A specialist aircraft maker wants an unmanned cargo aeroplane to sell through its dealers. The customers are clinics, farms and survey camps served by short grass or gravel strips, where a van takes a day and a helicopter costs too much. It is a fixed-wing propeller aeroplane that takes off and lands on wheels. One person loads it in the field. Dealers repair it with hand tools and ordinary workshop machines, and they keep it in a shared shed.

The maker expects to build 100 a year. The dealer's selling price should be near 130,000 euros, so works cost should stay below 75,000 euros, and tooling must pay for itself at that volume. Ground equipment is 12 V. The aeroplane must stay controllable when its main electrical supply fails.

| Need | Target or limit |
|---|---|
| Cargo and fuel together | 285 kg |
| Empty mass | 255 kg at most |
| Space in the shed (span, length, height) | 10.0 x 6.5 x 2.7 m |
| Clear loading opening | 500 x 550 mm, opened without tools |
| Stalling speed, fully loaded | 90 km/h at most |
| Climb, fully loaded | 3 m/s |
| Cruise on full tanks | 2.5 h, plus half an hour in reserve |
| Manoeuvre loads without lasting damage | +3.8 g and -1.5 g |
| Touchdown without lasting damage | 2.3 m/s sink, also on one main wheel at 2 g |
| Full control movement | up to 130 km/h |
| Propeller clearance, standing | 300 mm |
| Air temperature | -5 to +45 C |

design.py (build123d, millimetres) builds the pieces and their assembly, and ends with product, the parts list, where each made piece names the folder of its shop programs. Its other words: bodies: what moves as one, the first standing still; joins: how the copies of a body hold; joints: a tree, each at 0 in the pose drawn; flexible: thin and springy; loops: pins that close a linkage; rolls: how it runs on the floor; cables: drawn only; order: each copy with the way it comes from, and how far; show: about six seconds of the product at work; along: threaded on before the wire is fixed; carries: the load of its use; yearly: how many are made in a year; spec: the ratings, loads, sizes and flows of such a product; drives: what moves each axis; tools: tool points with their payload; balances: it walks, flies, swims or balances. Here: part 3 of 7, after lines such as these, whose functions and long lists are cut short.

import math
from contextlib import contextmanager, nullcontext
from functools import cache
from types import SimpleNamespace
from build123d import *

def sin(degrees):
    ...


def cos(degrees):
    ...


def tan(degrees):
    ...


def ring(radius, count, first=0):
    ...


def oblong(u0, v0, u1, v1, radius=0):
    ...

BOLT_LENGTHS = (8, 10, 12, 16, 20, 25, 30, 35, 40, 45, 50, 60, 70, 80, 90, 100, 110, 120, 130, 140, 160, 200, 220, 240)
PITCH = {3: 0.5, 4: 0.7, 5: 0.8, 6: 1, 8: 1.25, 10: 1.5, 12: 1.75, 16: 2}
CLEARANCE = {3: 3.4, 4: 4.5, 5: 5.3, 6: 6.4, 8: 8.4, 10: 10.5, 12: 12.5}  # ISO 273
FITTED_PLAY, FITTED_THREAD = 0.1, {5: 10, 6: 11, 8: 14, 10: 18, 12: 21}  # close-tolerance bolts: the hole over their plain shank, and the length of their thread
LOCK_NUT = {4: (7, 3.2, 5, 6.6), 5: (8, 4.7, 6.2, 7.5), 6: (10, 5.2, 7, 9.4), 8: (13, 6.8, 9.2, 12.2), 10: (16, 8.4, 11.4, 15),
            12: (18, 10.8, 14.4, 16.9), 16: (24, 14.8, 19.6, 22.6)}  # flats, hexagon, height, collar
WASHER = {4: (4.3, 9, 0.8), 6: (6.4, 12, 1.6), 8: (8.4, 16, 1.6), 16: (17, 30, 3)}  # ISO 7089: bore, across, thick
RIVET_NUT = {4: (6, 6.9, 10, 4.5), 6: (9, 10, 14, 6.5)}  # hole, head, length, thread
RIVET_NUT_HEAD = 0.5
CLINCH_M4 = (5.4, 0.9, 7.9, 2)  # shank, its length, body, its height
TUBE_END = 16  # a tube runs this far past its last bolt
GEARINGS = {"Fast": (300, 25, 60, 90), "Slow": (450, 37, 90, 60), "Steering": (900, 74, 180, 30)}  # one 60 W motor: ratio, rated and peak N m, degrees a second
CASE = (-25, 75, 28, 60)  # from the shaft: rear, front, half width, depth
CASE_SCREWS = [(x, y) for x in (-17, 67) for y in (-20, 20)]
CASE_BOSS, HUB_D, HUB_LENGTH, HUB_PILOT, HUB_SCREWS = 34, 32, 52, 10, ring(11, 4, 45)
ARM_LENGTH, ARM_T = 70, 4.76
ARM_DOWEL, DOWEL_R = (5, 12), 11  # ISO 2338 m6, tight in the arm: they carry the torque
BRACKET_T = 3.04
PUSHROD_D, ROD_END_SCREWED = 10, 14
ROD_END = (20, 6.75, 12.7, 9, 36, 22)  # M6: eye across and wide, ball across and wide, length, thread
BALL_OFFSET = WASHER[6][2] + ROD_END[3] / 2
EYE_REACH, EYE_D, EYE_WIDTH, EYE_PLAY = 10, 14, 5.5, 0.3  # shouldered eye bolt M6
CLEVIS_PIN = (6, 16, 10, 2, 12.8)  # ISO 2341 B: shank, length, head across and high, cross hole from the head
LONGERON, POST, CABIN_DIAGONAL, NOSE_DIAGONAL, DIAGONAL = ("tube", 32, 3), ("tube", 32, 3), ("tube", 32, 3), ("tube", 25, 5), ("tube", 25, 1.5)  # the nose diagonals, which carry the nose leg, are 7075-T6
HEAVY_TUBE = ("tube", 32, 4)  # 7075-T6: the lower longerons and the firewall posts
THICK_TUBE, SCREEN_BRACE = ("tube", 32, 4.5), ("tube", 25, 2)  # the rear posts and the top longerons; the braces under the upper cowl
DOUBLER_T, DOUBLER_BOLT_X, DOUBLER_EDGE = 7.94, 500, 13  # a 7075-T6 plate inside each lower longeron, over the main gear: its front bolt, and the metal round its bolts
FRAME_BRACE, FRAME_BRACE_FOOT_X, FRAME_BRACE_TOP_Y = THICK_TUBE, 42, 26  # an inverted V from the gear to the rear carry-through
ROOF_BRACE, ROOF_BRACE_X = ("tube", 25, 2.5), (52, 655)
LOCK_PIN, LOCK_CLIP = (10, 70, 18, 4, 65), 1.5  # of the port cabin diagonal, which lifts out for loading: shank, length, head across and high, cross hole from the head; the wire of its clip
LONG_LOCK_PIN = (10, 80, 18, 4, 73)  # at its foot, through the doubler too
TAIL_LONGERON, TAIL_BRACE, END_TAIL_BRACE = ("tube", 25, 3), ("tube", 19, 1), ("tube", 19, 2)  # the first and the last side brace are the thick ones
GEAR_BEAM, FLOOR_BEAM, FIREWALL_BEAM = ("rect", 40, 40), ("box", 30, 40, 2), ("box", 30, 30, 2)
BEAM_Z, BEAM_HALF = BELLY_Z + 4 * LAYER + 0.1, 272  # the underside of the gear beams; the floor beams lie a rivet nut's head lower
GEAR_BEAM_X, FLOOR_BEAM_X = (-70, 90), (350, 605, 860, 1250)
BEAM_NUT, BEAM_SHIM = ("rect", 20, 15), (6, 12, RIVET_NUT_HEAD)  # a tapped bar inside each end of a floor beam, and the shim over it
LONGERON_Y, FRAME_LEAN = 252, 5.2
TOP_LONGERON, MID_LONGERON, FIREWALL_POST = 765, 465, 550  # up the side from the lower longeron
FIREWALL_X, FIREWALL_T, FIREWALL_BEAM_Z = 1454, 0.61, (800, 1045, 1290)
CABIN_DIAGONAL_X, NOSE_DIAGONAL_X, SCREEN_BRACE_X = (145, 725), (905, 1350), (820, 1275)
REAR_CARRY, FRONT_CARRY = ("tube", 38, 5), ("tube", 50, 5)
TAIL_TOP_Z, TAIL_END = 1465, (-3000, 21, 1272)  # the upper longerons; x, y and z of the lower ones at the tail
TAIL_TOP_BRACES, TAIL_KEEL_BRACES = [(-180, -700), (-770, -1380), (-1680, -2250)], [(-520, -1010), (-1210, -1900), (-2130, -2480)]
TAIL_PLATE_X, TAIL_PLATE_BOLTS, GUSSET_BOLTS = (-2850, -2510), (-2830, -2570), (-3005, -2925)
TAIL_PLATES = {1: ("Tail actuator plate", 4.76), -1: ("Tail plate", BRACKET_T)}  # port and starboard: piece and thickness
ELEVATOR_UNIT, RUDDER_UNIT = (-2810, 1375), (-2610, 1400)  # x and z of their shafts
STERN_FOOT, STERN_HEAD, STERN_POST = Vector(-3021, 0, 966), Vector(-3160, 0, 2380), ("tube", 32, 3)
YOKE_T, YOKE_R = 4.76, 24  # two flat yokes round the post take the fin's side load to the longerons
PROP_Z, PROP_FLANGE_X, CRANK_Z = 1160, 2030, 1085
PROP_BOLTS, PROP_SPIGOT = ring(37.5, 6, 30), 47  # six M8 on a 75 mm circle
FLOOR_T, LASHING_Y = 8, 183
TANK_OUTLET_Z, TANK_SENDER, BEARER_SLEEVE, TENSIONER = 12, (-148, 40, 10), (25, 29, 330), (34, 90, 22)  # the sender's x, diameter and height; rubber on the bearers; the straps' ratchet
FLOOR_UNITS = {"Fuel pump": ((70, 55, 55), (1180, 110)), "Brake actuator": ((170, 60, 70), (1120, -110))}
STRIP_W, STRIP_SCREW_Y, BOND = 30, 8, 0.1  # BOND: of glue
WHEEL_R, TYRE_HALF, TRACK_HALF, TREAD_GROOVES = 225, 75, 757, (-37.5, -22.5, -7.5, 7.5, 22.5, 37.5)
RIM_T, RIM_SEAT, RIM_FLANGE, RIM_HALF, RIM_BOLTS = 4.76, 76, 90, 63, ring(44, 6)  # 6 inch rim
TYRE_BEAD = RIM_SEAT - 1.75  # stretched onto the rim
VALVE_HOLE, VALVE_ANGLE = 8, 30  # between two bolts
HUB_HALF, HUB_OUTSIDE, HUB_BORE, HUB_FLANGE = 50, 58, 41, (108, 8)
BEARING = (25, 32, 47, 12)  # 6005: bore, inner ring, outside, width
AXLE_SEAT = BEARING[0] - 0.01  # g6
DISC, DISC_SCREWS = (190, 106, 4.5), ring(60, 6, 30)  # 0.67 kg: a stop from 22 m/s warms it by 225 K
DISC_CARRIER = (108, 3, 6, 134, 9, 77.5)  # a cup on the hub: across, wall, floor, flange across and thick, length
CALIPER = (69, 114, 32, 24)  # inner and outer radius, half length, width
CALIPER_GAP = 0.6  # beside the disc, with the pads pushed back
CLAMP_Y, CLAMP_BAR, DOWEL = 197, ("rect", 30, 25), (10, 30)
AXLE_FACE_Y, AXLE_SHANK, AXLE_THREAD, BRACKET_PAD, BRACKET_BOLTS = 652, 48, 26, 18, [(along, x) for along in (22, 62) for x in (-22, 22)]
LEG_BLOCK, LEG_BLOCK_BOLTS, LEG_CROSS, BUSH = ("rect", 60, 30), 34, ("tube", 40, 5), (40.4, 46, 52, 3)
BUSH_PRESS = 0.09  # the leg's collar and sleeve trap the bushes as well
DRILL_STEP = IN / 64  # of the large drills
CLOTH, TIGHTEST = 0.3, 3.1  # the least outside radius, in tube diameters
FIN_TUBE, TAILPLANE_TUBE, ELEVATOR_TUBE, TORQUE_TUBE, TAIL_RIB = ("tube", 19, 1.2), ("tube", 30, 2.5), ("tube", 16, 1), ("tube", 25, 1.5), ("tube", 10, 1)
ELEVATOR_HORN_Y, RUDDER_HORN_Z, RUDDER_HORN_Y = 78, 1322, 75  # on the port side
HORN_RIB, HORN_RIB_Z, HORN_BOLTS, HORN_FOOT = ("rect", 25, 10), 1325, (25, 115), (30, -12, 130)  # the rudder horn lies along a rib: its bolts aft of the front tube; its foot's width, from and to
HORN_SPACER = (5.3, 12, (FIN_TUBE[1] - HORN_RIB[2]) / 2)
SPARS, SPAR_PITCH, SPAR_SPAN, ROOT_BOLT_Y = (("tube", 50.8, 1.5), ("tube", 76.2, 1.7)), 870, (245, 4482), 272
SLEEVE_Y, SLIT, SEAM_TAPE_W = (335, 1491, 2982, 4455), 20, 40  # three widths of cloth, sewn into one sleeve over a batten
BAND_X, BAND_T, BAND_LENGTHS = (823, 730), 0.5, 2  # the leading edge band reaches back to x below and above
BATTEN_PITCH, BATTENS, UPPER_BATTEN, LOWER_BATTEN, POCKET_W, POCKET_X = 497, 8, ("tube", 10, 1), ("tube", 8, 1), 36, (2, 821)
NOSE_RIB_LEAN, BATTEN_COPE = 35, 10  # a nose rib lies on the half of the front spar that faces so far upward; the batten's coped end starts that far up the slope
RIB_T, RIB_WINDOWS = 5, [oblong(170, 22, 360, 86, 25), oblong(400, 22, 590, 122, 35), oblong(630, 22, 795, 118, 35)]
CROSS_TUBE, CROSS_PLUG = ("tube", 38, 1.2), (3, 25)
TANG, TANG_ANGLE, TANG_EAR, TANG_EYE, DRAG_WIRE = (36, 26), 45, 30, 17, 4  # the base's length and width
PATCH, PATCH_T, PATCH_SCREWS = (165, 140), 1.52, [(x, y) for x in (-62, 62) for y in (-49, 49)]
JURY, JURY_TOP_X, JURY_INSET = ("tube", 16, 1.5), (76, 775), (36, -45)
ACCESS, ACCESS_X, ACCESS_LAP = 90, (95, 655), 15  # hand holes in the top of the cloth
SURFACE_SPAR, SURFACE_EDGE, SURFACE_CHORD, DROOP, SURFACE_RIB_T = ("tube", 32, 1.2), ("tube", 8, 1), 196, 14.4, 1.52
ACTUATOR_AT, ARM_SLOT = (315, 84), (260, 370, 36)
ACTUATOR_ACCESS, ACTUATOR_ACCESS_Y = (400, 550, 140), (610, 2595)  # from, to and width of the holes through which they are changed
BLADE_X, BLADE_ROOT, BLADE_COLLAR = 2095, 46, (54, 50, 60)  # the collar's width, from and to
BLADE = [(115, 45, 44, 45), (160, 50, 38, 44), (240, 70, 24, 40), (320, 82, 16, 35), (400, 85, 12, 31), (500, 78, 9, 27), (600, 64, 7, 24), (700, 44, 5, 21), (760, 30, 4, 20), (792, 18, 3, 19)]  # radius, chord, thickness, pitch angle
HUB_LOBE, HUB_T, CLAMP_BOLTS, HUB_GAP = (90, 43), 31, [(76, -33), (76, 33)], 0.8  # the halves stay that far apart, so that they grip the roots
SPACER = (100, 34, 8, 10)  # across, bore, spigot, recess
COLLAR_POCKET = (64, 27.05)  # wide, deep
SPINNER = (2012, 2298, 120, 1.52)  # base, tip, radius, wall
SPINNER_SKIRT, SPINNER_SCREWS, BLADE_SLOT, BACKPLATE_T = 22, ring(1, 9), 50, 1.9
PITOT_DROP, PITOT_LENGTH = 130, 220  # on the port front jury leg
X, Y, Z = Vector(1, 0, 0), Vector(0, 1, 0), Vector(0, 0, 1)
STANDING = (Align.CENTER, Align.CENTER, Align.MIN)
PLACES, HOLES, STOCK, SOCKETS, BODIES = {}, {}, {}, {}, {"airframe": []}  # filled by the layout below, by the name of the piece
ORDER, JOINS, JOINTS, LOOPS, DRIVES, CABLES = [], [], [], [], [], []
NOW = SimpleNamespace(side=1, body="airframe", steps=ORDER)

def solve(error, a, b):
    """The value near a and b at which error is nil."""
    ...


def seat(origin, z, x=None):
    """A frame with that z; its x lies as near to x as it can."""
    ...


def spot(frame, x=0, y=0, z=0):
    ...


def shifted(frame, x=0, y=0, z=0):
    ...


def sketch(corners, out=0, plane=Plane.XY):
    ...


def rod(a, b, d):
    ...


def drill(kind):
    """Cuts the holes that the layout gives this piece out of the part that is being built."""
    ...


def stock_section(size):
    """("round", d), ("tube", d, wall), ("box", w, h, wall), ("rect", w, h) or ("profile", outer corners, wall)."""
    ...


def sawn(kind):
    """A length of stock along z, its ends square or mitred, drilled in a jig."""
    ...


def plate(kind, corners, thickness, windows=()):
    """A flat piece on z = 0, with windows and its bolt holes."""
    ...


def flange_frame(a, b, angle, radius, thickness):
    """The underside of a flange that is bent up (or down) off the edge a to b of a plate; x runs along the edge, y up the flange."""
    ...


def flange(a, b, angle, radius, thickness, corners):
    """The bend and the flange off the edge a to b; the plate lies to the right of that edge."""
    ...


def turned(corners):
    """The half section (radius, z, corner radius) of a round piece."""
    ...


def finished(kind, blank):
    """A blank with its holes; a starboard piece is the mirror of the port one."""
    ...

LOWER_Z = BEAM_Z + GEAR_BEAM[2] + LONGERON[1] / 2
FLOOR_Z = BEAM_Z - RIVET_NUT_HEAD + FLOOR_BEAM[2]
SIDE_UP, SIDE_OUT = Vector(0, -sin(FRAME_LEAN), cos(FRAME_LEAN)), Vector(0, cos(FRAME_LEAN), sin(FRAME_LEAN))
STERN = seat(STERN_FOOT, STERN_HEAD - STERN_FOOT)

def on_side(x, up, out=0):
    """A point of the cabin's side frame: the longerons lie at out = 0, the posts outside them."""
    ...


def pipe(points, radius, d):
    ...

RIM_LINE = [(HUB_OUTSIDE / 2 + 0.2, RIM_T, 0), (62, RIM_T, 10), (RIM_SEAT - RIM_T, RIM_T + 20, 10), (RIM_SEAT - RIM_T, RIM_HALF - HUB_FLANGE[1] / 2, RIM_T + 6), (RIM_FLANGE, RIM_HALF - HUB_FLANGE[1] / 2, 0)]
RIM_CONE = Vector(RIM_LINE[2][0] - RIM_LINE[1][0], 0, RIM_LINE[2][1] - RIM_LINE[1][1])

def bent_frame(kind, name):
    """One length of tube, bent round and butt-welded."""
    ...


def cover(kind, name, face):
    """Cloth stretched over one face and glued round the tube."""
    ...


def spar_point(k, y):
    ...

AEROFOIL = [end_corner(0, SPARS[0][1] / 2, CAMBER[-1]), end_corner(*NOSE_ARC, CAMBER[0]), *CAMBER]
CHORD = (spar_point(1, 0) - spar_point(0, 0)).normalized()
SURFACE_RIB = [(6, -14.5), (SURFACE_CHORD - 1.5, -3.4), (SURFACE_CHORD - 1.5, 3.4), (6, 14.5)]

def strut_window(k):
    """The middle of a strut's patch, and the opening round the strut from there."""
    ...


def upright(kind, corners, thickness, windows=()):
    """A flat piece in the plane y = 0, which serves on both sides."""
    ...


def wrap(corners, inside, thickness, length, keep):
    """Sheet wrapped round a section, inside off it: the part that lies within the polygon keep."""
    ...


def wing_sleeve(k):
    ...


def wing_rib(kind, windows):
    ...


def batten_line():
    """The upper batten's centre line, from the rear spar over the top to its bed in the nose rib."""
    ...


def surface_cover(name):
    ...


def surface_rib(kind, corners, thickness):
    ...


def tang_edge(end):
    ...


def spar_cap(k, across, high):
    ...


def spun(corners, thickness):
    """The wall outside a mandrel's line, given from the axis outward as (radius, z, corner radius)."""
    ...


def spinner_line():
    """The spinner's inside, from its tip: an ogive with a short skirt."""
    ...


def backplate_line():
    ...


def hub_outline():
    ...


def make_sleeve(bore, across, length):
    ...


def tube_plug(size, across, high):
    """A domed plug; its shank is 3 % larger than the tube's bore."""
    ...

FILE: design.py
@cache
def make_main_axle():
    r, seat_at = AXLE_SEAT / 2, TRACK_HALF - HUB_HALF - AXLE_FACE_Y
    end = seat_at + 2 * HUB_HALF - 1
    with BuildPart() as axle:
        revolve(turned([(0, -AXLE_SHANK), (r - 0.5, -AXLE_SHANK), (r, 0.5 - AXLE_SHANK), (r, 0), (BEARING[1] / 2 - 0.5, 0), (BEARING[1] / 2 - 0.5, seat_at), (r, seat_at), (r, end - 0.5), (r - 0.5, end),
                        (6.6, end), (6.6, end + 3), (8, end + 3), (8, end + AXLE_THREAD - 1), (7, end + AXLE_THREAD), (0, end + AXLE_THREAD)]), Axis.Z)
        drill("Main axle")
    return axle.part


@cache
def make_wheel_hub():
    r, seat_r, (across, thick) = HUB_OUTSIDE / 2, BEARING[2] / 2, HUB_FLANGE
    half = [(across / 2, thick / 2), (r, thick / 2), (r, HUB_HALF - 0.5), (r - 0.5, HUB_HALF), (seat_r + 0.5, HUB_HALF), (seat_r, HUB_HALF - 0.5), (seat_r, HUB_HALF - BEARING[3]), (HUB_BORE / 2, HUB_HALF - BEARING[3])]
    with BuildPart() as hub:
        revolve(turned(half + [(u, -v) for u, v in half[::-1]]), Axis.Z)
        drill("Wheel hub")
    return hub.part


@cache
def make_rim_half():
    with BuildPart() as rim:
        revolve(spun(RIM_LINE, RIM_T), Axis.Z)
        drill("Rim half")
    return rim.part


@cache
def make_tyre():
    bead = RIM_HALF - RIM_T
    half = [(WHEEL_R - 12, 63, 26), (110, 63, 20), (RIM_SEAT + 14, 44, 4), (TYRE_BEAD, 44), (TYRE_BEAD, bead, 6), (RIM_FLANGE + 1, bead), (118, TYRE_HALF, 50), (WHEEL_R, TYRE_HALF, 34)]
    with BuildPart() as tyre:
        revolve(turned(half + [(c[0], -c[1], *c[2:]) for c in half[::-1]]), Axis.Z)
        for z in TREAD_GROOVES:
            revolve(turned(oblong(WHEEL_R - 5, z - 2.5, WHEEL_R + 1, z + 2.5)), Axis.Z, mode=Mode.SUBTRACT)
    return tyre.part


@cache
def make_tyre_valve():
    lean = RIM_CONE.get_angle(Z)
    with BuildPart() as valve:
        add(pipe([(0, 0, -RIM_T - 1), (0, 0, 9), (20 * cos(lean), 0, 9 + 20 * sin(lean))], 6, VALVE_HOLE))
    return valve.part


@cache
def make_brake_disc():
    with BuildPart() as disc:
        Cylinder(DISC[0] / 2, DISC[2], align=STANDING)
        Hole(DISC[1] / 2)
        drill("Brake disc")
    return disc.part


@cache
def make_brake_caliper():
    inner, outer, half, width = CALIPER
    slot = TRACK_HALF - HUB_FLANGE[1] / 2 - RIM_T - DISC_CARRIER[5] - AXLE_FACE_Y - ARM_T
    with BuildPart() as caliper:
        extrude(sketch(oblong(inner, -half, outer, half, 9)), width, dir=Z)
        add(rod((0, 0, slot - DISC[2] - CALIPER_GAP), (0, 0, slot + CALIPER_GAP), DISC[0] + 4), mode=Mode.SUBTRACT)
        drill("Brake caliper")
    return caliper.part


@cache
def make_dowel():
    with BuildPart() as pin:
        Cylinder(DOWEL[0] / 2, DOWEL[1], align=STANDING)
        chamfer(pin.edges().filter_by(GeomType.CIRCLE), 1)
    return pin.part


@cache
def make_leg_bush():
    bore, outside, across, thick = BUSH
    with BuildPart() as bush:
        revolve(turned([(bore / 2, -LEG_BLOCK[2]), (outside / 2 - 0.5, -LEG_BLOCK[2]), ((outside + BUSH_PRESS) / 2, 0.5 - LEG_BLOCK[2]), ((outside + BUSH_PRESS) / 2, 0), (across / 2, 0), (across / 2, thick),
                        (bore / 2 + 0.5, thick), (bore / 2, thick - 0.5)]), Axis.Z)
    return bush.part


# Tail
@cache
def make_fin_frame():
    return bent_frame("Fin frame", "fin")


@cache
def make_rudder_frame():
    return bent_frame("Rudder frame", "rudder")


@cache
def make_ventral_fin_frame():
    return bent_frame("Ventral fin frame", "ventral fin")


@cache
def make_tailplane_frame():
    return bent_frame("Tailplane frame", "tailplane")


@cache
def make_elevator_frame():
    return bent_frame("Elevator frame", "elevator")


@cache
def make_fin_cover_a():
    return cover("Fin cover A", "fin", 1)


@cache
def make_fin_cover_b():
    return cover("Fin cover B", "fin", -1)


@cache
def make_rudder_cover_a():
    return cover("Rudder cover A", "rudder", 1)


@cache
def make_rudder_cover_b():
    return cover("Rudder cover B", "rudder", -1)


@cache
def make_ventral_fin_cover_a():
    return cover("Ventral fin cover A", "ventral fin", 1)


@cache
def make_ventral_fin_cover_b():
    return cover("Ventral fin cover B", "ventral fin", -1)


@cache
def make_tailplane_cover():
    return cover("Tailplane cover", "tailplane", -1)


@cache
def make_elevator_cover_a():
    return cover("Elevator cover A", "elevator", 1)


@cache
def make_elevator_cover_b():
    return cover("Elevator cover B", "elevator", -1)


@cache
def make_post_plug():
    return tube_plug(STERN_POST, STERN_POST[1] + 2, 11)


@cache
def make_torque_tube_plug():
    return tube_plug(TORQUE_TUBE, TORQUE_TUBE[1] + 4, 10)


@cache
def make_elevator_horn():
    ahead = TORQUE_TUBE[1] / 2 + EYE_REACH
    return plate("Elevator horn", [(-19, -19, 18), (10, -19, 18), (ARM_LENGTH + 10, ahead - 14, 8), (ARM_LENGTH + 10, ahead + 10, 9), (ARM_LENGTH - 15, ahead + 10, 20), (0, 19, 30), (-19, 19, 18)], BRACKET_T)


@cache
def make_rudder_horn():
    """A long foot on the rudder's rib, and a web that stands in the plane of the pushrod; y points aft from the front tube."""
    (wide, front, rear), out = HORN_FOOT, RUDDER_HORN_Y - FIN_TUBE[1] / 2 - CLOTH - 4 - BRACKET_T
    length, eye = rear - front, rear + FIN_TUBE[1] / 2 + EYE_REACH
    with BuildPart() as horn:
        extrude(sketch([(-wide, front, 8), (0, front), (0, rear), (-wide, rear, 8)]), BRACKET_T, dir=Z)
        add(flange((0, rear), (0, front), 90, 4, BRACKET_T, [(0, 0), (length, 0), (length, 14, 20), (eye + 11, out - 12, 20), (eye + 11, out + 11, 9), (eye - 12, out + 11, 20), (0, 14, 6)]))
        drill("Rudder horn")
    return horn.part


@cache
def make_horn_spacer():
    return make_sleeve(*HORN_SPACER)


# Wings
@cache
def make_port_inner_sleeve():
    return finished("Port inner sleeve", wing_sleeve(0))


@cache
def make_starboard_inner_sleeve():
    return finished("Starboard inner sleeve", wing_sleeve(0))


@cache
def make_port_middle_sleeve():
    return finished("Port middle sleeve", wing_sleeve(1))


@cache
def make_starboard_middle_sleeve():
    return finished("Starboard middle sleeve", wing_sleeve(1))


@cache
def make_outer_sleeve():
    return wing_sleeve(2)


@cache
def make_leading_edge_band():
    return wrap(AEROFOIL, CLOTH, BAND_T, (SLEEVE_Y[-1] - SLEEVE_Y[0]) / BAND_LENGTHS, [(BAND_X[0], -10), (1000, -10), (1000, 200), (BAND_X[1] + 6, 200), (BAND_X[1] - 7, 60), (BAND_X[0], 60)])


@cache
def make_rear_access_patch():
    return wrap(AEROFOIL, CLOTH, CLOTH, ACCESS + 2 * ACCESS_LAP, oblong(ACCESS_X[0] - ACCESS / 2 - ACCESS_LAP, 30, ACCESS_X[0] + ACCESS / 2 + ACCESS_LAP, 200))


@cache
def make_front_access_patch():
    return wrap(AEROFOIL, CLOTH, CLOTH, ACCESS + 2 * ACCESS_LAP, oblong(ACCESS_X[1] - ACCESS / 2 - ACCESS_LAP, 30, ACCESS_X[1] + ACCESS / 2 + ACCESS_LAP, 200))


@cache
def make_actuator_patch():
    return wrap(AEROFOIL, CLOTH, CLOTH, ACTUATOR_ACCESS[2] + 2 * ACCESS_LAP, oblong(ACTUATOR_ACCESS[0] - ACCESS_LAP, 30, ACTUATOR_ACCESS[1] + ACCESS_LAP, 200))


@cache
def make_root_rib():
    return wing_rib("Root rib", RIB_WINDOWS)


@cache
def make_tip_rib():
    return wing_rib("Tip rib", [])


@cache
def make_wing_actuator_bracket():
    return upright("Wing actuator bracket", oblong(ACTUATOR_AT[0] + CASE[0] - 5, 16, ACTUATOR_AT[0] + CASE[1] + 5, ACTUATOR_AT[1] + CASE[2] + 2, 8), BRACKET_T)


@cache
def make_jury_plug():
    return tube_plug(JURY, JURY[1], 2)


@cache
def make_surface_spar_plug():
    return tube_plug(SURFACE_SPAR, SURFACE_SPAR[1], 3)


@cache
def make_rear_strut_patch():
    return upright("Rear strut patch", oblong(-PATCH[0] / 2, -PATCH[1] / 2, PATCH[0] / 2, PATCH[1] / 2, 6), PATCH_T, [strut_window(0)[1]])


@cache
def make_front_strut_patch():
    return upright("Front strut patch", oblong(-PATCH[0] / 2, -PATCH[1] / 2, PATCH[0] / 2, PATCH[1] / 2, 6), PATCH_T, [strut_window(1)[1]])


@cache
def make_rear_patch_doubler():
    return upright("Rear patch doubler", oblong(-PATCH[0] / 2 + 6, -PATCH[1] / 2 + 6, PATCH[0] / 2 - 6, PATCH[1] / 2 - 6, 12), PATCH_T, [strut_window(0)[1]])


@cache
def make_front_patch_doubler():
    return upright("Front patch doubler", oblong(-PATCH[0] / 2 + 6, -PATCH[1] / 2 + 6, PATCH[0] / 2 - 6, PATCH[1] / 2 - 6, 12), PATCH_T, [strut_window(1)[1]])


@cache
def make_rear_spar_cap():
    return spar_cap(0, 52, 16)


@cache
def make_front_spar_cap():
    return spar_cap(1, 78, 22)


@cache
def make_flap_cover():
    return surface_cover("flap")


@cache
def make_aileron_cover():
    return surface_cover("aileron")


@cache
def make_surface_rib():
    return surface_rib("Surface rib", SURFACE_RIB, SURFACE_RIB_T)


@cache
def make_upper_batten():
    path = Plane.XZ * Wire(batten_line())
    with BuildPart() as batten:
        sweep(Plane(path @ 0, z_dir=path % 0) * stock_section(UPPER_BATTEN), path)
        drill("Upper batten")
    return batten.part


@cache
def make_nose_rib():
    """It fills the nose ahead of the front spar, and has a bed for the upper batten."""
    centre, way = Vector(SPAR_PITCH, SPARS[1][1] / 2), Vector(cos(NOSE_RIB_LEAN), sin(NOSE_RIB_LEAN))
    end, along = batten_line()[-1] @ 1, batten_line()[-1] % 1
    with BuildSketch() as bed:
        add(sketch([tuple(end + along * u + Z.cross(along) * v)[:2] for u, v, _ in oblong(-200, -60, BOND, 20)]))
        add(sketch(AEROFOIL, -UPPER_BATTEN[1] - BOND), mode=Mode.SUBTRACT)
    with BuildPart() as rib:
        with BuildSketch(Plane.XZ):
            add(sketch(AEROFOIL, -BOND))
            add(sketch([tuple(centre + way * u + Z.cross(way) * v)[:2] for u, v, _ in oblong(0, -200, 200, 200)]), mode=Mode.INTERSECT)
            add(bed.sketch, mode=Mode.SUBTRACT)
            with Locations(centre):
                Circle(SPARS[1][1] / 2 + BOND, mode=Mode.SUBTRACT)
        extrude(amount=RIB_T / 2, both=True)
    return rib.part


@cache
def make_seam_tape():
    return wrap(AEROFOIL, CLOTH, CLOTH, SEAM_TAPE_W, oblong(10, 30, BAND_X[1] - 10, 200))


@cache
def make_batten_pocket():
    r, t, half, slope = LOWER_BATTEN[1] / 2, CLOTH, POCKET_W / 2, 40
    peak, slant = r + r / cos(slope), t / cos(slope)
    foot = peak / tan(slope)
    right = [(foot, 0, 2 + t), (half, 0, 0), (half, t, 0), (foot + t * tan(slope / 2), t, 2)]
    with BuildPart() as pocket:
        extrude(sketch([(0, peak, r), *right, (0, peak + slant, r + t), *((-u, v, c) for u, v, c in right[::-1])], plane=Plane.XZ), (POCKET_X[1] - POCKET_X[0]) / 2, both=True)
    return pocket.part


@cache
def make_tube_end_plug():
    (flange_t, length), r = CROSS_PLUG, CROSS_TUBE[1] / 2
    spigot = r - CROSS_TUBE[2] - 0.05
    with BuildPart() as plug:
        revolve(turned([(4, -length), (spigot - 1, -length), (spigot, 1 - length), (spigot, 0), (r, 0), (r, flange_t), (4, flange_t)]), Axis.Z)
    return plug.part


@cache
def make_wire_tang():
    (length, width), ear = TANG, [(0, 0), (TANG[1], 0), (TANG[1], TANG_EAR, 10), (0, TANG_EAR, 10)]
    with BuildPart() as tang:
        extrude(sketch(oblong(-length / 2, -width / 2, length / 2, width / 2)), BRACKET_T, dir=Z)
        for end in (1, -1):
            add(flange(*tang_edge(end), TANG_ANGLE, BRACKET_T, BRACKET_T, ear))
        drill("Wire tang")
    return tang.part


@cache
def make_horn_rib():
    x, z = -SURFACE_SPAR[1] / 2 - EYE_REACH + ARM_LENGTH * sin(HORN_LEAN), ARM_LENGTH * cos(HORN_LEAN)
    return surface_rib("Horn rib", [*SURFACE_RIB[:3], (60, 11.5, 30), (x + 7, z + 11, 9), (x - 14, z + 8, 9), (-4, 24, 6), (-4, 12)], BRACKET_T)


# Propeller
@cache
def make_propeller_blade():
    d, inner, outer = BLADE_COLLAR
    with BuildPart() as blade:
        for radius, chord, thick, pitch in BLADE:
            with BuildSketch(Plane.XY.offset(radius)):
                Ellipse(chord / 2, thick / 2, rotation=90 - pitch)
        loft()
        add(rod((0, 0, inner), (0, 0, BLADE[0][0]), BLADE_ROOT))
        extrude(sketch(oblong(-d / 2, -d / 2, d / 2, d / 2, 6), plane=Plane.XY.offset(inner)), outer - inner, dir=Z)  # the square collar sets the pitch
    return blade.part


@cache
def make_propeller_hub_half():
    (_, inner, outer), (wide, deep) = BLADE_COLLAR, COLLAR_POCKET
    with BuildPart() as half:
        extrude(sketch(hub_outline(), plane=Plane.XY.offset(-HUB_GAP / 2)), HUB_T - HUB_GAP / 2, dir=-Z)
        for angle in (0, 120, 240):
            add(rod((outer - 1, 0, 0), (HUB_LOBE[0] + 1, 0, 0), BLADE_ROOT).rotate(Axis.Z, angle), mode=Mode.SUBTRACT)
            extrude(sketch(oblong(inner - 0.5, -wide / 2, outer, wide / 2, 3.5)).rotate(Axis.Z, angle), deep, dir=-Z, mode=Mode.SUBTRACT)
        Hole(PROP_SPIGOT / 2)
        drill("Propeller hub half")
    return half.part


@cache
def make_propeller_spacer():
    (across, bore, spigot, recess), r, length = SPACER, PROP_SPIGOT / 2, BLADE_X - HUB_T - PROP_FLANGE_X - BACKPLATE_T
    with BuildPart() as spacer:
        revolve(turned([(r + 0.55, 0), (across / 2, 0), (across / 2, length), (r - 0.03, length), (r - 0.03, length + spigot - 1), (r - 1.03, length + spigot),
                        (bore / 2, length + spigot), (bore / 2, recess), (r + 0.05, recess), (r + 0.05, 0.5)]), Axis.Z)
        drill("Propeller spacer")
    return spacer.part


@cache
def make_spinner():
    with BuildPart() as cone:
        revolve(spun(spinner_line(), SPINNER[3]), Axis.Z)
        for angle in (0, 120, 240):
            slot = sketch(oblong(-BLADE_SLOT / 2, SPINNER[1] - BLADE_X - BLADE_SLOT / 2, BLADE_SLOT / 2, 400, BLADE_SLOT / 2), plane=Plane.YZ)
            add(Solid.extrude(slot, X * 200).rotate(Axis.Z, angle), mode=Mode.SUBTRACT)
        drill("Spinner")
    return cone.part


@cache
def make_spinner_filler():
    base, _, radius, wall = SPINNER
    half = math.degrees(math.asin((BLADE_SLOT / 2 - 0.5) / radius))
    with BuildPart() as filler:
        revolve(turned(oblong(radius - wall, 0, radius, BLADE_X - BLADE_SLOT / 2 - base)).rotate(Axis.Z, -half), Axis.Z, 2 * half)
        drill("Spinner filler")
    return filler.part


@cache
def make_spinner_backplate():
    with BuildPart() as dish:
        revolve(spun(backplate_line(), BACKPLATE_T), Axis.Z)
        drill("Spinner backplate")
    return dish.part


@cache
def make_pitot_probe():
    with BuildPart() as probe:
        extrude(sketch(oblong(-22, -12, 30, 12, 8)), 15, both=True)
        leg = (jury_legs[1][1] - jury_legs[1][0]).normalized()
        add(rod((18, 0, -4), Vector(18, 0, -4) + Vector(math.sqrt(1 - leg.X ** 2), 0, leg.X) * PITOT_LENGTH, 10))
        Hole(JURY[1] / 2)
    return probe.part


# Tubes and bars, sawn to the lengths and drilled at the places that the layout gives
@cache
def make_gear_beam():
    return sawn("Gear beam")


@cache
def make_floor_beam():
    return sawn("Floor beam")


@cache
def make_port_lower_longeron():
    return sawn("Port lower longeron")


@cache
def make_port_rear_post():
    return sawn("Port rear post")


@cache
def make_front_post():
    return sawn("Front post")


@cache
def make_firewall_post():
    return sawn("Firewall post")


@cache
def make_port_top_longeron():
    return sawn("Port top longeron")


@cache
def make_starboard_top_longeron():
    return sawn("Starboard top longeron")


@cache
def make_port_frame_brace():
    return sawn("Port frame brace")


@cache
def make_starboard_frame_brace():
    return sawn("Starboard frame brace")


@cache
def make_roof_brace():
    return sawn("Roof brace")


@cache
def make_floor_beam_nut():
    return sawn("Floor beam nut")


@cache
def make_tail_keel_brace_c():
    return sawn("Tail keel brace C")


@cache
def make_fork_eye():
    return sawn("Fork eye")


@cache
def make_rudder_rib_c():
    return sawn("Rudder rib C")


@cache
def make_port_nose_longeron():
    return sawn("Port nose longeron")


@cache
def make_cabin_diagonal():
    return sawn("Cabin diagonal")


@cache
def make_port_nose_diagonal():
    return sawn("Port nose diagonal")


@cache
def make_screen_brace():
    return sawn("Screen brace")


@cache
def make_starboard_lower_longeron():
    return sawn("Starboard lower longeron")


@cache
def make_starboard_rear_post():
    return sawn("Starboard rear post")


@cache
def make_starboard_nose_longeron():
    return sawn("Starboard nose longeron")


@cache
def make_starboard_nose_diagonal():
    return sawn("Starboard nose diagonal")


@cache
def make_rear_carry_through():
    return sawn("Rear carry-through")


@cache
def make_front_carry_through():
    return sawn("Front carry-through")


@cache
def make_port_upper_tail_longeron():
    return sawn("Port upper tail longeron")


@cache
def make_starboard_upper_tail_longeron():
    return sawn("Starboard upper tail longeron")


@cache
def make_port_lower_tail_longeron():
    return sawn("Port lower tail longeron")


@cache
def make_starboard_lower_tail_longeron():
    return sawn("Starboard lower tail longeron")


@cache
def make_tail_keel_brace_a():
    return sawn("Tail keel brace A")


@cache
def make_tail_keel_brace_b():
    return sawn("Tail keel brace B")


@cache
def make_stern_post():
    return sawn("Stern post")


@cache
def make_lower_leg_tube():
    return sawn("Lower leg tube")


@cache
def make_leg_block():
    return sawn("Leg block")


@cache
def make_upper_leg_tube():
    return sawn("Upper leg tube")


@cache
def make_firewall_beam_low():
    return sawn("Firewall beam low")


@cache
def make_firewall_beam_middle():
    return sawn("Firewall beam middle")


@cache
def make_firewall_beam_high():
    return sawn("Firewall beam high")


@cache
def make_engine_bearer():
    return sawn("Engine bearer")


@cache
def make_bearer_prop():
    return sawn("Bearer prop")


@cache
def make_bearer_bush():
    return sawn("Bearer bush")


@cache
def make_front_tank_bearer():
    return sawn("Front tank bearer")


@cache
def make_rear_tank_bearer():
    return sawn("Rear tank bearer")


@cache
def make_tail_side_brace_a():
    return sawn("Tail side brace A")


@cache
def make_tail_side_brace_b():
    return sawn("Tail side brace B")


@cache
def make_tail_side_brace_c():
    return sawn("Tail side brace C")


@cache
def make_tail_side_brace_d():
    return sawn("Tail side brace D")


@cache
def make_tail_side_brace_e():
    return sawn("Tail side brace E")


@cache
def make_tail_post():
    return sawn("Tail post")


@cache
def make_tail_top_brace_a():
    return sawn("Tail top brace A")


@cache
def make_tail_top_brace_b():
    return sawn("Tail top brace B")


@cache
def make_tail_top_brace_c():
    return sawn("Tail top brace C")


@cache
def make_upper_cover_post():
    return sawn("Upper cover post")


@cache
def make_lower_cover_post():
    return sawn("Lower cover post")


@cache
def make_bearing_spacer():
    return sawn("Bearing spacer")


@cache
def make_clamp_bar():
    return sawn("Clamp bar")


@cache
def make_fork_crown():
    return sawn("Fork crown")


@cache
def make_nose_leg():
    return sawn("Nose leg")


@cache
def make_fork_tube():
    return sawn("Fork tube")


@cache
def make_axle_collar():
    return sawn("Axle collar")


@cache
def make_steering_sleeve():
    return sawn("Steering sleeve")


@cache
def make_steering_rod():
    return sawn("Steering rod")


@cache
def make_tray_tube():
    return sawn("Tray tube")


@cache
def make_tailplane_foot():
    return sawn("Tailplane foot")


@cache
def make_tailplane_rib_b():
    return sawn("Tailplane rib B")


@cache
def make_tailplane_rib_a():
    return sawn("Tailplane rib A")


@cache
def make_torque_tube():
    return sawn("Torque tube")


@cache
def make_elevator_rib_a():
    return sawn("Elevator rib A")


@cache
def make_elevator_rib_b():
    return sawn("Elevator rib B")


@cache
def make_fin_foot():
    return sawn("Fin foot")


@cache
def make_fin_rib_a():
    return sawn("Fin rib A")


@cache
def make_fin_rib_b():
    return sawn("Fin rib B")


@cache
def make_ventral_fin_rib_b():
    return sawn("Ventral fin rib B")


@cache
def make_ventral_fin_rib_a():
    return sawn("Ventral fin rib A")


@cache
def make_rudder_rib_a():
    return sawn("Rudder rib A")


@cache
def make_rudder_rib_b():
    return sawn("Rudder rib B")


@cache
def make_elevator_rod():
    return sawn("Elevator rod")


@cache
def make_rudder_rod():
    return sawn("Rudder rod")


@cache
def make_rear_spar():
    return sawn("Rear spar")


@cache
def make_front_spar():
    return sawn("Front spar")


@cache
def make_rear_spar_liner():
    return sawn("Rear spar liner")


@cache
def make_front_strut_liner():
    return sawn("Front strut liner")


@cache
def make_front_root_liner():
    return sawn("Front root liner")


@cache
def make_port_strut_beam():
    return sawn("Port strut beam")


@cache
def make_starboard_strut_beam():
    return sawn("Starboard strut beam")


@cache
def make_actuator_tube():
    return sawn("Actuator tube")


@cache
def make_jury_tube():
    return sawn("Jury tube")


@cache
def make_drag_tube():
    return sawn("Drag tube")


@cache
def make_tip_tube():
    return sawn("Tip tube")


@cache
def make_lower_batten():
    return sawn("Lower batten")


@cache
def make_rear_jury_leg():
    return sawn("Rear jury leg")


@cache
def make_front_jury_leg():
    return sawn("Front jury leg")


@cache
def make_front_lift_strut():
    return sawn("Front lift strut")


@cache
def make_strut_block():
    return sawn("Strut block")


@cache
def make_rear_lift_strut():
    return sawn("Rear lift strut")


@cache
def make_port_jury_bar():
    return sawn("Port jury bar")


@cache
def make_starboard_jury_bar():
    return sawn("Starboard jury bar")


@cache
def make_port_flap_spar():
    return sawn("Port flap spar")


@cache
def make_flap_edge():
    return sawn("Flap edge")


@cache
def make_wing_rod():
    return sawn("Wing rod")


@cache
def make_port_aileron_spar():
    return sawn("Port aileron spar")


@cache
def make_aileron_edge():
    return sawn("Aileron edge")


@cache
def make_starboard_flap_spar():
    return sawn("Starboard flap spar")


@cache
def make_starboard_aileron_spar():
    return sawn("Starboard aileron spar")


# Laying out: each piece is put in its place in the order of assembly; the port side is given, and the starboard side mirrors it
def hand(v):
    return Vector(v.X, NOW.side * v.Y, v.Z)


def listed(v):
    return [round(c, 5) for c in hand(v)]


def sides():
    for NOW.side in (1, -1):
        yield NOW.side
    NOW.side = 1


def own(name):
    """The name of a piece that has a port and a starboard hand."""
    return ("Port " if NOW.side > 0 else "Starboard ") + name


def put(kind, at, way=None, travel=60, body=None, **how):
    world = Plane(hand(at.origin), hand(at.x_dir), hand(at.z_dir))
    PLACES.setdefault(kind, []).append(world.location)
    copy = SimpleNamespace(kind=kind, name=f"{kind}-{len(PLACES[kind])}", at=at, world=world)
    BODIES.setdefault(body or NOW.body, []).append(copy.name)
    if how.pop("together", False):  # the second part of a bought unit
        NOW.steps[-1]["put"].append(copy.name)
    elif "path" in how:
        NOW.steps.append({"put": [copy.name], "path": [listed(move) for move in how["path"]]})
    else:
        NOW.steps.append({"put": [copy.name], **(how or {"from": listed((at.z_dir if way is None else way).normalized()), "travel": round(travel)})})
    return copy


def by_way_of(*moves, step=-1):
    """The piece of that step comes round a corner: these moves lead on outward from its straight way."""
    how = NOW.steps[step]
    how["path"] = [[round(c * how["travel"], 3) for c in how.pop("from")], *map(listed, moves)]
    del how["travel"]


@contextmanager
def moving(body):
    before, NOW.body = NOW.body, body
    yield
    NOW.body = before


@contextmanager
def aside(name, way, travel):
    """What is put inside is built aside, and then fitted as one."""
    before, NOW.steps = NOW.steps, []
    yield
    before += [{"group": name, "steps": NOW.steps}, {"put": ["@" + name], "from": listed(way.normalized()), "travel": travel}]
    NOW.steps = before


def join(first, second, how):
    JOINS.append([first.name, second.name, how])


def hole(copy, at, along, d, depth, tapped=False, lead=1, **more):
    frame, along = copy.world, hand(along).normalized()
    axes = (frame.x_dir, frame.y_dir, frame.z_dir)
    at, along = (Vector(*(v.dot(axis) for axis in axes)) for v in (hand(at) - frame.origin, along))
    for h in HOLES.setdefault(copy.kind, []):  # another copy of the piece may have given it this hole already
        apart = at + along * (depth / 2) - h.at - h.along * (h.depth / 2)
        if h.d == d and apart.cross(along).length < 0.05 and h.along.cross(along).length < 0.002 and apart.length < (depth + h.depth) / 2:
            return
    HOLES[copy.kind].append(SimpleNamespace(at=at, along=along, d=d, depth=depth, tapped=tapped, lead=lead, more=more))


def screw(style, d, length, head, way, grip, *through):
    for copy in through:
        hole(copy, head, way, CLEARANCE[d], grip + 1)
    return put(f"{style} M{d}x{length}", seat(head, -way), travel=length + 5)


def bolt(d, head, way, grip, *through, style="Bolt", spare=3):
    """A bolt from the point head along way through those copies, and its lock nut."""
    length = min(n for n in BOLT_LENGTHS if n >= grip + LOCK_NUT[d][2] + PITCH[d] / 2)
    screw(style, d, length, head, way, grip, *through)
    put(f"Lock nut M{d}", seat(head + way * grip, way), travel=length - grip + spare)


def fitted(d, head, way, grip, *through, spare=3):
    """A close-tolerance bolt in reamed holes, and its lock nut; the thread begins in the last wall."""
    length = 2 * math.ceil((grip + LOCK_NUT[d][2] + PITCH[d] / 2) / 2)
    for copy in through:
        hole(copy, head, way, d + FITTED_PLAY, grip + 1, ream=True)
    put(f"Fitted bolt M{d}x{length}", seat(head, -way), travel=length + 5)
    put(f"Lock nut M{d}", seat(head + way * grip, way), travel=length - grip + spare)


def fitted_screw(d, head, way, grip, into, *through):
    """A close-tolerance bolt whose plain shank goes on into the piece that it is screwed into."""
    length = 2 * math.ceil((grip + 0.7 * d + FITTED_THREAD[d]) / 2)
    plain = round(length - FITTED_THREAD[d] - grip + PITCH[d])
    for copy in through:
        hole(copy, head, way, d + FITTED_PLAY, grip + 1, ream=True)
    hole(into, head + way * grip, way, d + FITTED_PLAY, plain, lead=3)
    hole(into, head + way * (grip + plain), way, d, math.ceil(length - grip - plain + 0.5), tapped=True, lead=0)
    put(f"Fitted bolt M{d}x{length}", seat(head, -way), travel=length + 5)


def tapped(d, head, way, grip, into, *through, style="Cap screw", deep=0):
    """A screw through those copies into a tapped hole, which is deep enough for it or as given."""
    length = min(n for n in BOLT_LENGTHS if n >= grip + 1.5 * d)
    hole(into, head + way * grip, way, d, deep or math.ceil(length - grip + 1), tapped=True)
    screw(style, d, length, head, way, grip, *through)


def rivet_nut(d, at, out, into, wall=3):
    hole(into, at, -out, RIVET_NUT[d][0], wall + 2)
    join(put(f"Rivet nut M{d}", seat(at, out), travel=RIVET_NUT[d][2] + 3), into, "crimp")


def clinch_nut(at, out, into, thickness):
    hole(into, at, -out, CLINCH_M4[0], thickness + 1)
    join(put("Clinch nut M4", seat(at, out), travel=5), into, "press")


def bar(kind, size, a, b, way, toward=None, past=0, mitres=(0, 0), travel=60):
    """A length of stock from a to b, and past both; its section's x points toward."""
    along = (b - a).normalized()
    length = (b - a).length if any(mitres) else round((b - a).length + 2 * past, 0 if past else 2)
    start = (a + b) / 2 - along * (length / 2)
    STOCK.setdefault(kind, (size, length, *mitres))
    copy = put(kind, seat(start, along, way if toward is None else toward), way, travel)
    copy.r = size[1] / 2 if size[0] == "tube" else 0
    return copy


def plug(kind, tube, *ends):
    """Plugs the start (0) or the end (1) of a tube."""
    for end in ends:
        join(put(kind, seat(spot(tube.at, z=STOCK[tube.kind][1] * end), tube.at.z_dir * (2 * end - 1)), travel=tube.r + 2), tube, "press")


def crush_sleeve(kind, beam, at, along):
    """A spacer inside a box section where a bolt passes; it is pushed in from the port end."""
    _, size, _, wall = STOCK[beam.kind][0]
    put(kind, seat(at - along * (size / 2 - wall - 0.05), along), Y, STOCK[beam.kind][1] / 2 - at.Y + 15)


def line_of(copy):
    return hand(copy.world.origin), hand(copy.world.z_dir)

def along_bar(copy, **where):
    """The point of a bar's axis at that x, y or z."""
    (start, way), (name, value) = line_of(copy), *where.items()
    return start + way * ((value - getattr(start, name.upper())) / getattr(way, name.upper()))


def lap(first, second, d=6, pinned=False, doublers=()):
    """Bolts two tubes together where they cross, or pins them; a doubler lies behind the second."""
    (p, u), (q, v) = line_of(first), line_of(second)
    way = u.cross(v).normalized()
    way *= math.copysign(1, (q - p).dot(way))
    crossing = p + u * ((q - p).dot(v.cross(way)) / u.dot(v.cross(way)))
    head, grip = crossing - way * first.r, 2 * (first.r + second.r) + DOUBLER_T * len(doublers)
    if not pinned:
        return fitted(d, head, way, grip, first, second, *doublers)
    for copy in (first, second, *doublers):
        hole(copy, head, way, d + FITTED_PLAY, grip + 1, ream=True)
    kind, pin = ("Long lock pin", LONG_LOCK_PIN) if doublers else ("Lock pin", LOCK_PIN)
    put(kind, seat(head, -way, way.cross(v)), travel=pin[1] + 3)
    put("Lock clip", seat(head + way * pin[4], way, v * math.copysign(1, 500 - head.X)), in_place="opened")


def brace(kind, size, first, p, second, q, side, d=6, heads_on_brace=False, lengthwise=False, pinned=False, doublers=()):
    """A tube that lies on that side of first at p and of second at q, bolted to both, and to a doubler behind the first."""
    a, b = p, q
    for _ in range(10):
        normals = [line_of(member)[1].cross(b - a).normalized() for member in (first, second)]
        a, b = (at + n * math.copysign(member.r + size[1] / 2, n.dot(side)) for at, n, member in zip((p, q), normals, (first, second)))
    copy = bar(kind, size, a, b, b - a if lengthwise else side, toward=a - p, past=max(TUBE_END, 2 * d), travel=(b - a).length + 60 if lengthwise else 30)
    for member, behind in ((first, doublers), (second, ())):
        lap(*((copy, member) if heads_on_brace or behind else (member, copy)), d, pinned, behind)
    return copy


def hinge(name, on, at, axis, limits=None, kind="hinge"):
    """The joint that carries the body of that name."""
    JOINTS.append({"name": name, "type": kind, "on": on, "moves": name, "at": listed(at), "axis": listed(axis * NOW.side), **({"range": list(limits)} if limits else {})})


def actuator(name, bracket, at, thickness=BRACKET_T, way=None):
    """An actuator behind its bracket; at is where its shaft crosses its mounting face, z along the shaft. Returns what its arm needs."""
    hole(bracket, at.origin, at.z_dir, CASE_BOSS + 0.5, thickness + 1)
    gearing = "Fast" if name.endswith(("aileron", "elevator")) else "Steering" if name == "steering" else "Slow"
    case = put(gearing + " actuator case", at, **({"path": [-at.z_dir * 54, way]} if way is not None else {"way": -at.z_dir}))
    output = put(gearing + " actuator output", at, body=name + " arm", together=True)
    for x, y in CASE_SCREWS:
        tapped(4, spot(at, x, y, thickness), -at.z_dir, thickness, case, bracket)
    hinge(name + " arm", "airframe", at.origin, at.z_dir)
    return SimpleNamespace(name=name, at=at, case=case, output=output, gearing=gearing)


def actuator_arm(unit, pointing, **how):
    """Screws and dowels the arm on, and returns it with the frame of its tip."""
    face = seat(spot(unit.at, z=HUB_LENGTH), unit.at.z_dir, pointing)
    with moving(unit.name + " arm"):
        arm = put("Actuator arm", face, **(how or {"travel": 10}))
        hole(arm, face.origin, face.z_dir, HUB_PILOT + 0.2, ARM_T + 1)
        for x, y in HUB_SCREWS:
            tapped(4, spot(face, x, y, ARM_T), -face.z_dir, ARM_T, unit.output, arm)
        for x, y in ring(DOWEL_R, 2, 90):
            hole(arm, spot(face, x, y), face.z_dir, ARM_DOWEL[0], ARM_T + 1, ream=True)
            join(put("Arm dowel", shifted(face, x, y, ARM_T - ARM_DOWEL[1]), travel=ARM_DOWEL[1] + 2), arm, "press")
    return arm, shifted(face, ARM_LENGTH, 0, ARM_T)


def pushrod(kind, unit, arm, tip, horn, eye, horn_t):
    """The rod from the arm's tip to the horn's eye (frames on their faces), and the drive that it closes."""
    name, ends = unit.name, [(arm, tip, ARM_T, unit.name + " arm"), (horn, eye, horn_t, unit.name)]
    a, b = (spot(face, z=BALL_OFFSET) for face in (tip, eye))
    along, inset = (b - a).normalized(), ROD_END[4] - ROD_END_SCREWED
    for piece, face, thickness, body in ends:
        put("Washer M6", face, travel=5, body=body)
    way = tip.z_dir + eye.z_dir
    with aside(name + " rod", way if way.length > 0.1 else along.cross(tip.z_dir), 20), moving(name + " rod"):
        link = bar(kind, ("round", PUSHROD_D), a + along * inset, b - along * inset, tip.z_dir)
        for centre, out, (_, face, _, body) in zip((a, b), (-along, along), ends):
            hole(link, centre - out * inset, -out, 6, ROD_END_SCREWED + 2, tapped=True)
            put("Jam nut", seat(centre - out * inset, out), travel=10)
            put("Rod end body", seat(centre, out, face.z_dir.cross(out)), travel=ROD_END_SCREWED + 6)
            put("Rod end ball", seat(centre, out - face.z_dir * out.dot(face.z_dir), face.z_dir.cross(out)), body=body, together=True)
    for piece, face, thickness, body in ends:
        with moving(body):
            grip = thickness + WASHER[6][2] + ROD_END[3]
            bolt(6, spot(face, z=grip - thickness), -face.z_dir, grip, piece, style="Button screw", spare=1)
    hinge(name + " rod", name + " arm", a, along, (-45, 45), "ball")  # a rod end turns freely on its bolt and tips only 13 degrees
    LOOPS.append({"between": [name + " rod", name], "type": "ball", "at": listed(b), "axis": listed(eye.z_dir)})
    _, rated, peak, speed = GEARINGS[unit.gearing]  # arm and horn are about equally long
    DRIVES.append({"joint": name, "by": [unit.case.name, unit.output.name], "rated": rated, "peak": peak, "speed": speed})


def hinge_eye(centre, axis, way, grip, *through):
    """An eye bolt with its eye at centre; its shank goes along way through those copies."""
    length, shoulder = 10 * math.ceil((grip + LOCK_NUT[6][2]) / 10), centre + way * EYE_REACH
    for copy in through:
        hole(copy, shoulder, way, 6 + FITTED_PLAY, grip + 1, ream=True)
    put(f"Hinge eye M6x{length}", seat(shoulder, -way, axis.cross(way)), travel=length + 5)
    put("Lock nut M6", seat(shoulder + way * grip, way), travel=length - grip + 3)


def hinge_pin(centre, axis, across):
    """The pin through a fixed eye at centre and the moving eye beside it, along axis."""
    head = centre - axis * (EYE_WIDTH / 2)
    put("Clevis pin", seat(head, -axis, across.cross(axis)), travel=CLEVIS_PIN[1] + 2)
    put("Split pin", seat(head + axis * CLEVIS_PIN[4] + across * (CLEVIS_PIN[0] / 2), across, across.cross(axis)), in_place="opened")


def screw_down(kind, size, at, base, thickness, output=None):
    copy = put(kind, at, travel=30)
    if output:
        copy.output = put(output, seat(spot(at, -12, 0, size[2]), Z, -Y), body="throttle", together=True)
    for end in (1, -1):
        bolt(4, spot(at, end * (size[0] / 2 + 9), 0, 3), -Z, 3 + thickness, copy, base, style="Cap screw")
    return copy


# Cabin frame and cargo floor
gear_beams = [bar("Gear beam", GEAR_BEAM, *(Vector(x, y, BEAM_Z + GEAR_BEAM[2] / 2) for y in (-BEAM_HALF, BEAM_HALF)), Z, X) for x in GEAR_BEAM_X]
floor_beams = [bar("Floor beam", FLOOR_BEAM, *(Vector(x, y, BEAM_Z - RIVET_NUT_HEAD + FLOOR_BEAM[2] / 2) for y in (-BEAM_HALF, BEAM_HALF)), Z, X) for x in FLOOR_BEAM_X]
for side in sides():
    for beam, x in zip(floor_beams, FLOOR_BEAM_X):
        rivet_nut(6, Vector(x, LASHING_Y, FLOOR_Z), Z, beam)
floor = put("Cargo floor", Plane.XY.offset(FLOOR_Z + RIVET_NUT_HEAD), travel=30)
for side in sides():
    for x in FLOOR_BEAM_X:
        hole(floor, at := spot(floor.at, x, LASHING_Y, FLOOR_T), -Z, CLEARANCE[6], FLOOR_T + 1)
        put("Lashing eye", seat(at, Z), travel=25)
for kind, (size, (x, y)) in FLOOR_UNITS.items():
    screw_down(kind, size, shifted(floor.at, x, y, FLOOR_T), floor, FLOOR_T)
carry_points = [spar_point(k, ROOT_BOLT_Y) + CHORD * (way * (SPARS[k][1] + size[1]) / 2) for k, (size, way) in enumerate(((REAR_CARRY, 1), (FRONT_CARRY, -1)))]
POST_X = [p.X + (size[1] + POST[1]) / 2 for p, size in zip(carry_points, (REAR_CARRY, FRONT_CARRY))] + [FIREWALL_X - FIREWALL_BEAM[1] - POST[1] / 2]
lower, mid, top, posts, nose_diagonal = {}, {}, {}, {}, {}
for side in sides():
    for beam, x in zip(floor_beams, FLOOR_BEAM_X):
        under = Vector(x, LONGERON_Y, FLOOR_Z - FLOOR_BEAM[3])
        nut = bar("Floor beam nut", BEAM_NUT, *(under - Z * (BEAM_NUT[2] / 2) + Y * end for end in (-20, 20)), Y, X, travel=45)
        hole(nut, under, -Z, 6, BEAM_NUT[2], tapped=True)
        hole(beam, under + Z * FLOOR_BEAM[3], -Z, CLEARANCE[6], FLOOR_BEAM[3] + 1)
        join(nut, beam, "glue")
        put("Beam shim", seat(Vector(x, LONGERON_Y, FLOOR_Z), Z), travel=5)
    lower[side] = bar(own("lower longeron"), HEAVY_TUBE, on_side(GEAR_BEAM_X[0] - 4, 0), on_side(POST_X[2], 0), Z, past=TUBE_END)
    for x in FLOOR_BEAM_X:
        screw("Bolt", 6, 50, on_side(x, 0) + Z * lower[side].r, -Z, LONGERON[1], lower[side])
    doubler = put("Longeron doubler", seat(on_side(0, 0, -lower[side].r - DOUBLER_T / 2), SIDE_UP, X), Z - Y, 30)
    fitted(8, on_side(DOUBLER_BOLT_X, 0, lower[side].r), -SIDE_OUT, HEAVY_TUBE[1] + DOUBLER_T, lower[side], doubler, spare=1)
    heights = [(p.Z - LOWER_Z) / SIDE_UP.Z for p in carry_points] + [FIREWALL_POST - TUBE_END]
    posts[side] = [bar(kind, size, on_side(x, 0, POST[1]), on_side(x, h, POST[1]), SIDE_OUT, past=TUBE_END)
                   for kind, size, x, h in zip((own("rear post"), "Front post", "Firewall post"), (THICK_TUBE, POST, HEAVY_TUBE), POST_X, heights)]
    for post in posts[side]:
        lap(post, lower[side], 8, doublers=[doubler] * (post is posts[side][0]))
    top[side] = bar(own("top longeron"), THICK_TUBE, on_side(POST_X[0], TOP_LONGERON), on_side(SCREEN_BRACE_X[0], TOP_LONGERON), -SIDE_OUT, past=TUBE_END)
    mid[side] = bar(own("nose longeron"), LONGERON, on_side(POST_X[1], MID_LONGERON), on_side(POST_X[2], MID_LONGERON), -SIDE_OUT, past=TUBE_END)
    for post, longeron in ((0, top[side]), (1, top[side]), (1, mid[side]), (2, mid[side])):
        lap(posts[side][post], longeron, 8)
    brace("Cabin diagonal", CABIN_DIAGONAL, lower[side], on_side(CABIN_DIAGONAL_X[0], 0), top[side], on_side(CABIN_DIAGONAL_X[1], TOP_LONGERON), SIDE_OUT, LOCK_PIN[0],
          heads_on_brace=side < 0, pinned=side > 0, doublers=[doubler])
    nose_diagonal[side] = brace(own("nose diagonal"), NOSE_DIAGONAL, lower[side], on_side(NOSE_DIAGONAL_X[0], 0), mid[side], on_side(NOSE_DIAGONAL_X[1], MID_LONGERON), SIDE_OUT, heads_on_brace=True)
    brace("Screen brace", SCREEN_BRACE, top[side], on_side(SCREEN_BRACE_X[0], TOP_LONGERON), mid[side], on_side(SCREEN_BRACE_X[1], MID_LONGERON), SIDE_OUT, heads_on_brace=True)
carries = [bar(kind, size, p - Y * (2 * p.Y), p, -X, CHORD, past=25) for kind, size, p in zip(("Rear carry-through", "Front carry-through"), (REAR_CARRY, FRONT_CARRY), carry_points)]
for side in sides():
    for carry, post in zip(carries, posts[side]):
        lap(carry, post, 8)
    brace(own("frame brace"), FRAME_BRACE, carries[0], along_bar(carries[0], y=FRAME_BRACE_TOP_Y), lower[side], on_side(FRAME_BRACE_FOOT_X, 0), X + Y, 10, heads_on_brace=True, lengthwise=True)
brace("Roof brace", ROOF_BRACE, top[1], along_bar(top[1], x=ROOF_BRACE_X[0]), top[-1], along_bar(top[-1], x=ROOF_BRACE_X[1]), Z, 8, heads_on_brace=True)

# Tail frame: the two longerons of a side lie in one upright plane, the upper outside the rear post and the lower inside it
def off_post(a, b):
    way = SIDE_UP.cross(b - a).normalized()
    return (a - on_side(POST_X[0], 0, POST[1])).dot(way) * math.copysign(1, way.Y)


tail_end, tail_gap = Vector(*TAIL_END), (POST[1] + TAIL_LONGERON[1]) / 2
tail_y = solve(lambda y: off_post(Vector(POST_X[0], y, TAIL_TOP_Z), Vector(*TAIL_END[:2], TAIL_TOP_Z)) - tail_gap, 240, 260)
tail_z = solve(lambda z: off_post(Vector(POST_X[0], tail_y, z), tail_end) + tail_gap, 800, 850)
tail_upper, tail_lower, tail_plate = {}, {}, {}
TAIL_FORWARD = Vector(POST_X[0] - tail_end.X, tail_y - tail_end.Y, 0).normalized()
TAIL_OUT = Z.cross(TAIL_FORWARD)
for side in sides():
    tail_upper[side] = bar(own("upper tail longeron"), TAIL_LONGERON, Vector(POST_X[0], tail_y, TAIL_TOP_Z), Vector(*TAIL_END[:2], TAIL_TOP_Z), TAIL_OUT, Z, past=TUBE_END + 4)
    lap(tail_upper[side], posts[side][0], 8)
    tail_lower[side] = bar(own("lower tail longeron"), TAIL_LONGERON, Vector(POST_X[0], tail_y, tail_z), tail_end, -TAIL_OUT, past=TUBE_END + 4, travel=10)
    lap(posts[side][0], tail_lower[side], 8)


def zigzag(name, members, bays, way):
    for k, (front, rear) in enumerate(bays):
        first, second = members[(-1) ** k], members[-(-1) ** k]
        brace(f"Tail {name} brace {'ABC'[k]}", TAIL_BRACE, first, along_bar(first, x=front), second, along_bar(second, x=rear), way, heads_on_brace=True)


zigzag("keel", tail_lower, TAIL_KEEL_BRACES, -Z)
tail_units = {}
for side in sides():
    kind, thickness = TAIL_PLATES[side]
    middle = Vector(*TAIL_END[:2], 0) + TAIL_OUT * (TAIL_LONGERON[1] / 2 + thickness / 2)
    tail_plate[side] = put(kind, seat(middle - TAIL_FORWARD * TAIL_END[0], Z, TAIL_FORWARD), TAIL_OUT, 30)
    for longeron in (tail_upper[side], tail_lower[side]):
        for x in TAIL_PLATE_BOLTS:
            fitted(6, along_bar(longeron, x=x) + TAIL_OUT * (longeron.r + thickness), -TAIL_OUT, TAIL_LONGERON[1] + thickness, tail_plate[side], longeron)
    if side > 0:
        for name, (x, z) in (("elevator", ELEVATOR_UNIT), ("rudder", RUDDER_UNIT)):
            tail_units[name] = actuator(name, tail_plate[side], seat(spot(tail_plate[side].at, x, -thickness / 2, z), TAIL_OUT, TAIL_FORWARD), thickness)
GUSSETS, YOKES, tail_ends = {}, {}, []  # length and bend of each gusset; length of each yoke
for name, members, way in (("Upper", tail_upper, -1), ("Lower", tail_lower, 1)):
    a, b = (along_bar(members[1], x=x) for x in GUSSET_BOLTS)
    level = shifted(seat(Vector(a.X, 0, a.Z), Vector(b.X - a.X, 0, b.Z - a.Z).cross(Y) * way), z=TAIL_LONGERON[1] / 2)
    back = solve(lambda x: (spot(level, x, 0, YOKE_T / 2) - STERN.origin).dot(STERN.x_dir), 0, -10)
    YOKES[name + " yoke"] = round((b - a).length - back + 12)
    piece = put(name + " yoke", shifted(level, back), travel=15)
    hole(piece, spot(piece.at, z=YOKE_T / 2) - STERN.z_dir * 10, STERN.z_dir, round(math.ceil(STERN_POST[1] / DRILL_STEP) * DRILL_STEP, 3), 20)
    tail_ends.append((name + " gusset", members, way, piece, shifted(level, z=YOKE_T), (b - a).length))
stern_post = bar("Stern post", STERN_POST, STERN_FOOT, STERN_HEAD, STERN.z_dir, -X, past=1, travel=540)
for kind, members, way, eye, level, pitch in tail_ends:  # the gussets keep the post from sliding and turning
    angle = (-level.x_dir).get_angle(STERN.z_dir * way)
    tab = flange_frame((0, -30), (0, 30), angle, 4, BRACKET_T)[1].origin
    back = solve(lambda x: (spot(level, x + tab.X, 0, tab.Z) - STERN.origin).dot(STERN.x_dir) - stern_post.r, 0, -10)
    GUSSETS[kind] = (round(pitch - back + 12), angle)
    piece = put(kind, shifted(level, back), level.z_dir + STERN.x_dir, 15)
    for side in sides():
        for x in GUSSET_BOLTS:
            fitted(6, along_bar(members[side], x=x) - level.z_dir * members[side].r, level.z_dir, TAIL_LONGERON[1] + YOKE_T + BRACKET_T, members[side], eye, piece)
    fitted(8, spot(piece.at, tab.X, 0, tab.Z) + STERN.z_dir * (33 * way) - STERN.x_dir * STERN_POST[1], STERN.x_dir, STERN_POST[1] + BRACKET_T, stern_post, piece)


def cross_tube(kind, size, members, x, way, sleeved=False):
    """A tube across the frame that lies on a member of each side at x."""
    at, along = along_bar(members[1], x=x), line_of(members[1])[1]
    normal = along.cross(Y).normalized()
    centre = at + normal * math.copysign(members[1].r + size[1] / 2, normal.dot(way))
    with aside(kind, way, 8) if sleeved else nullcontext():
        copy = bar(kind, size, centre - Y * (2 * centre.Y), centre, way, centre - at, past=TUBE_END, travel=8)
        if sleeved:
            join(put("Bearer sleeve", seat(Vector(centre.X, -BEARER_SLEEVE[2] / 2, centre.Z), Y), travel=BEARER_SLEEVE[2] + 100), copy, "glue")
    for side in sides():
        lap(copy, members[side], 6 if size[1] < 32 else 8)
    copy.top = seat(Vector(centre.X, 0, centre.Z) + (centre - at).normalized() * copy.r, centre - at)
    return copy


# The nose leg turns in two bushed blocks, each on a tube across the frame
behind, leg_seats = (LEG_BLOCK[1] + LEG_CROSS[1]) / 2, []
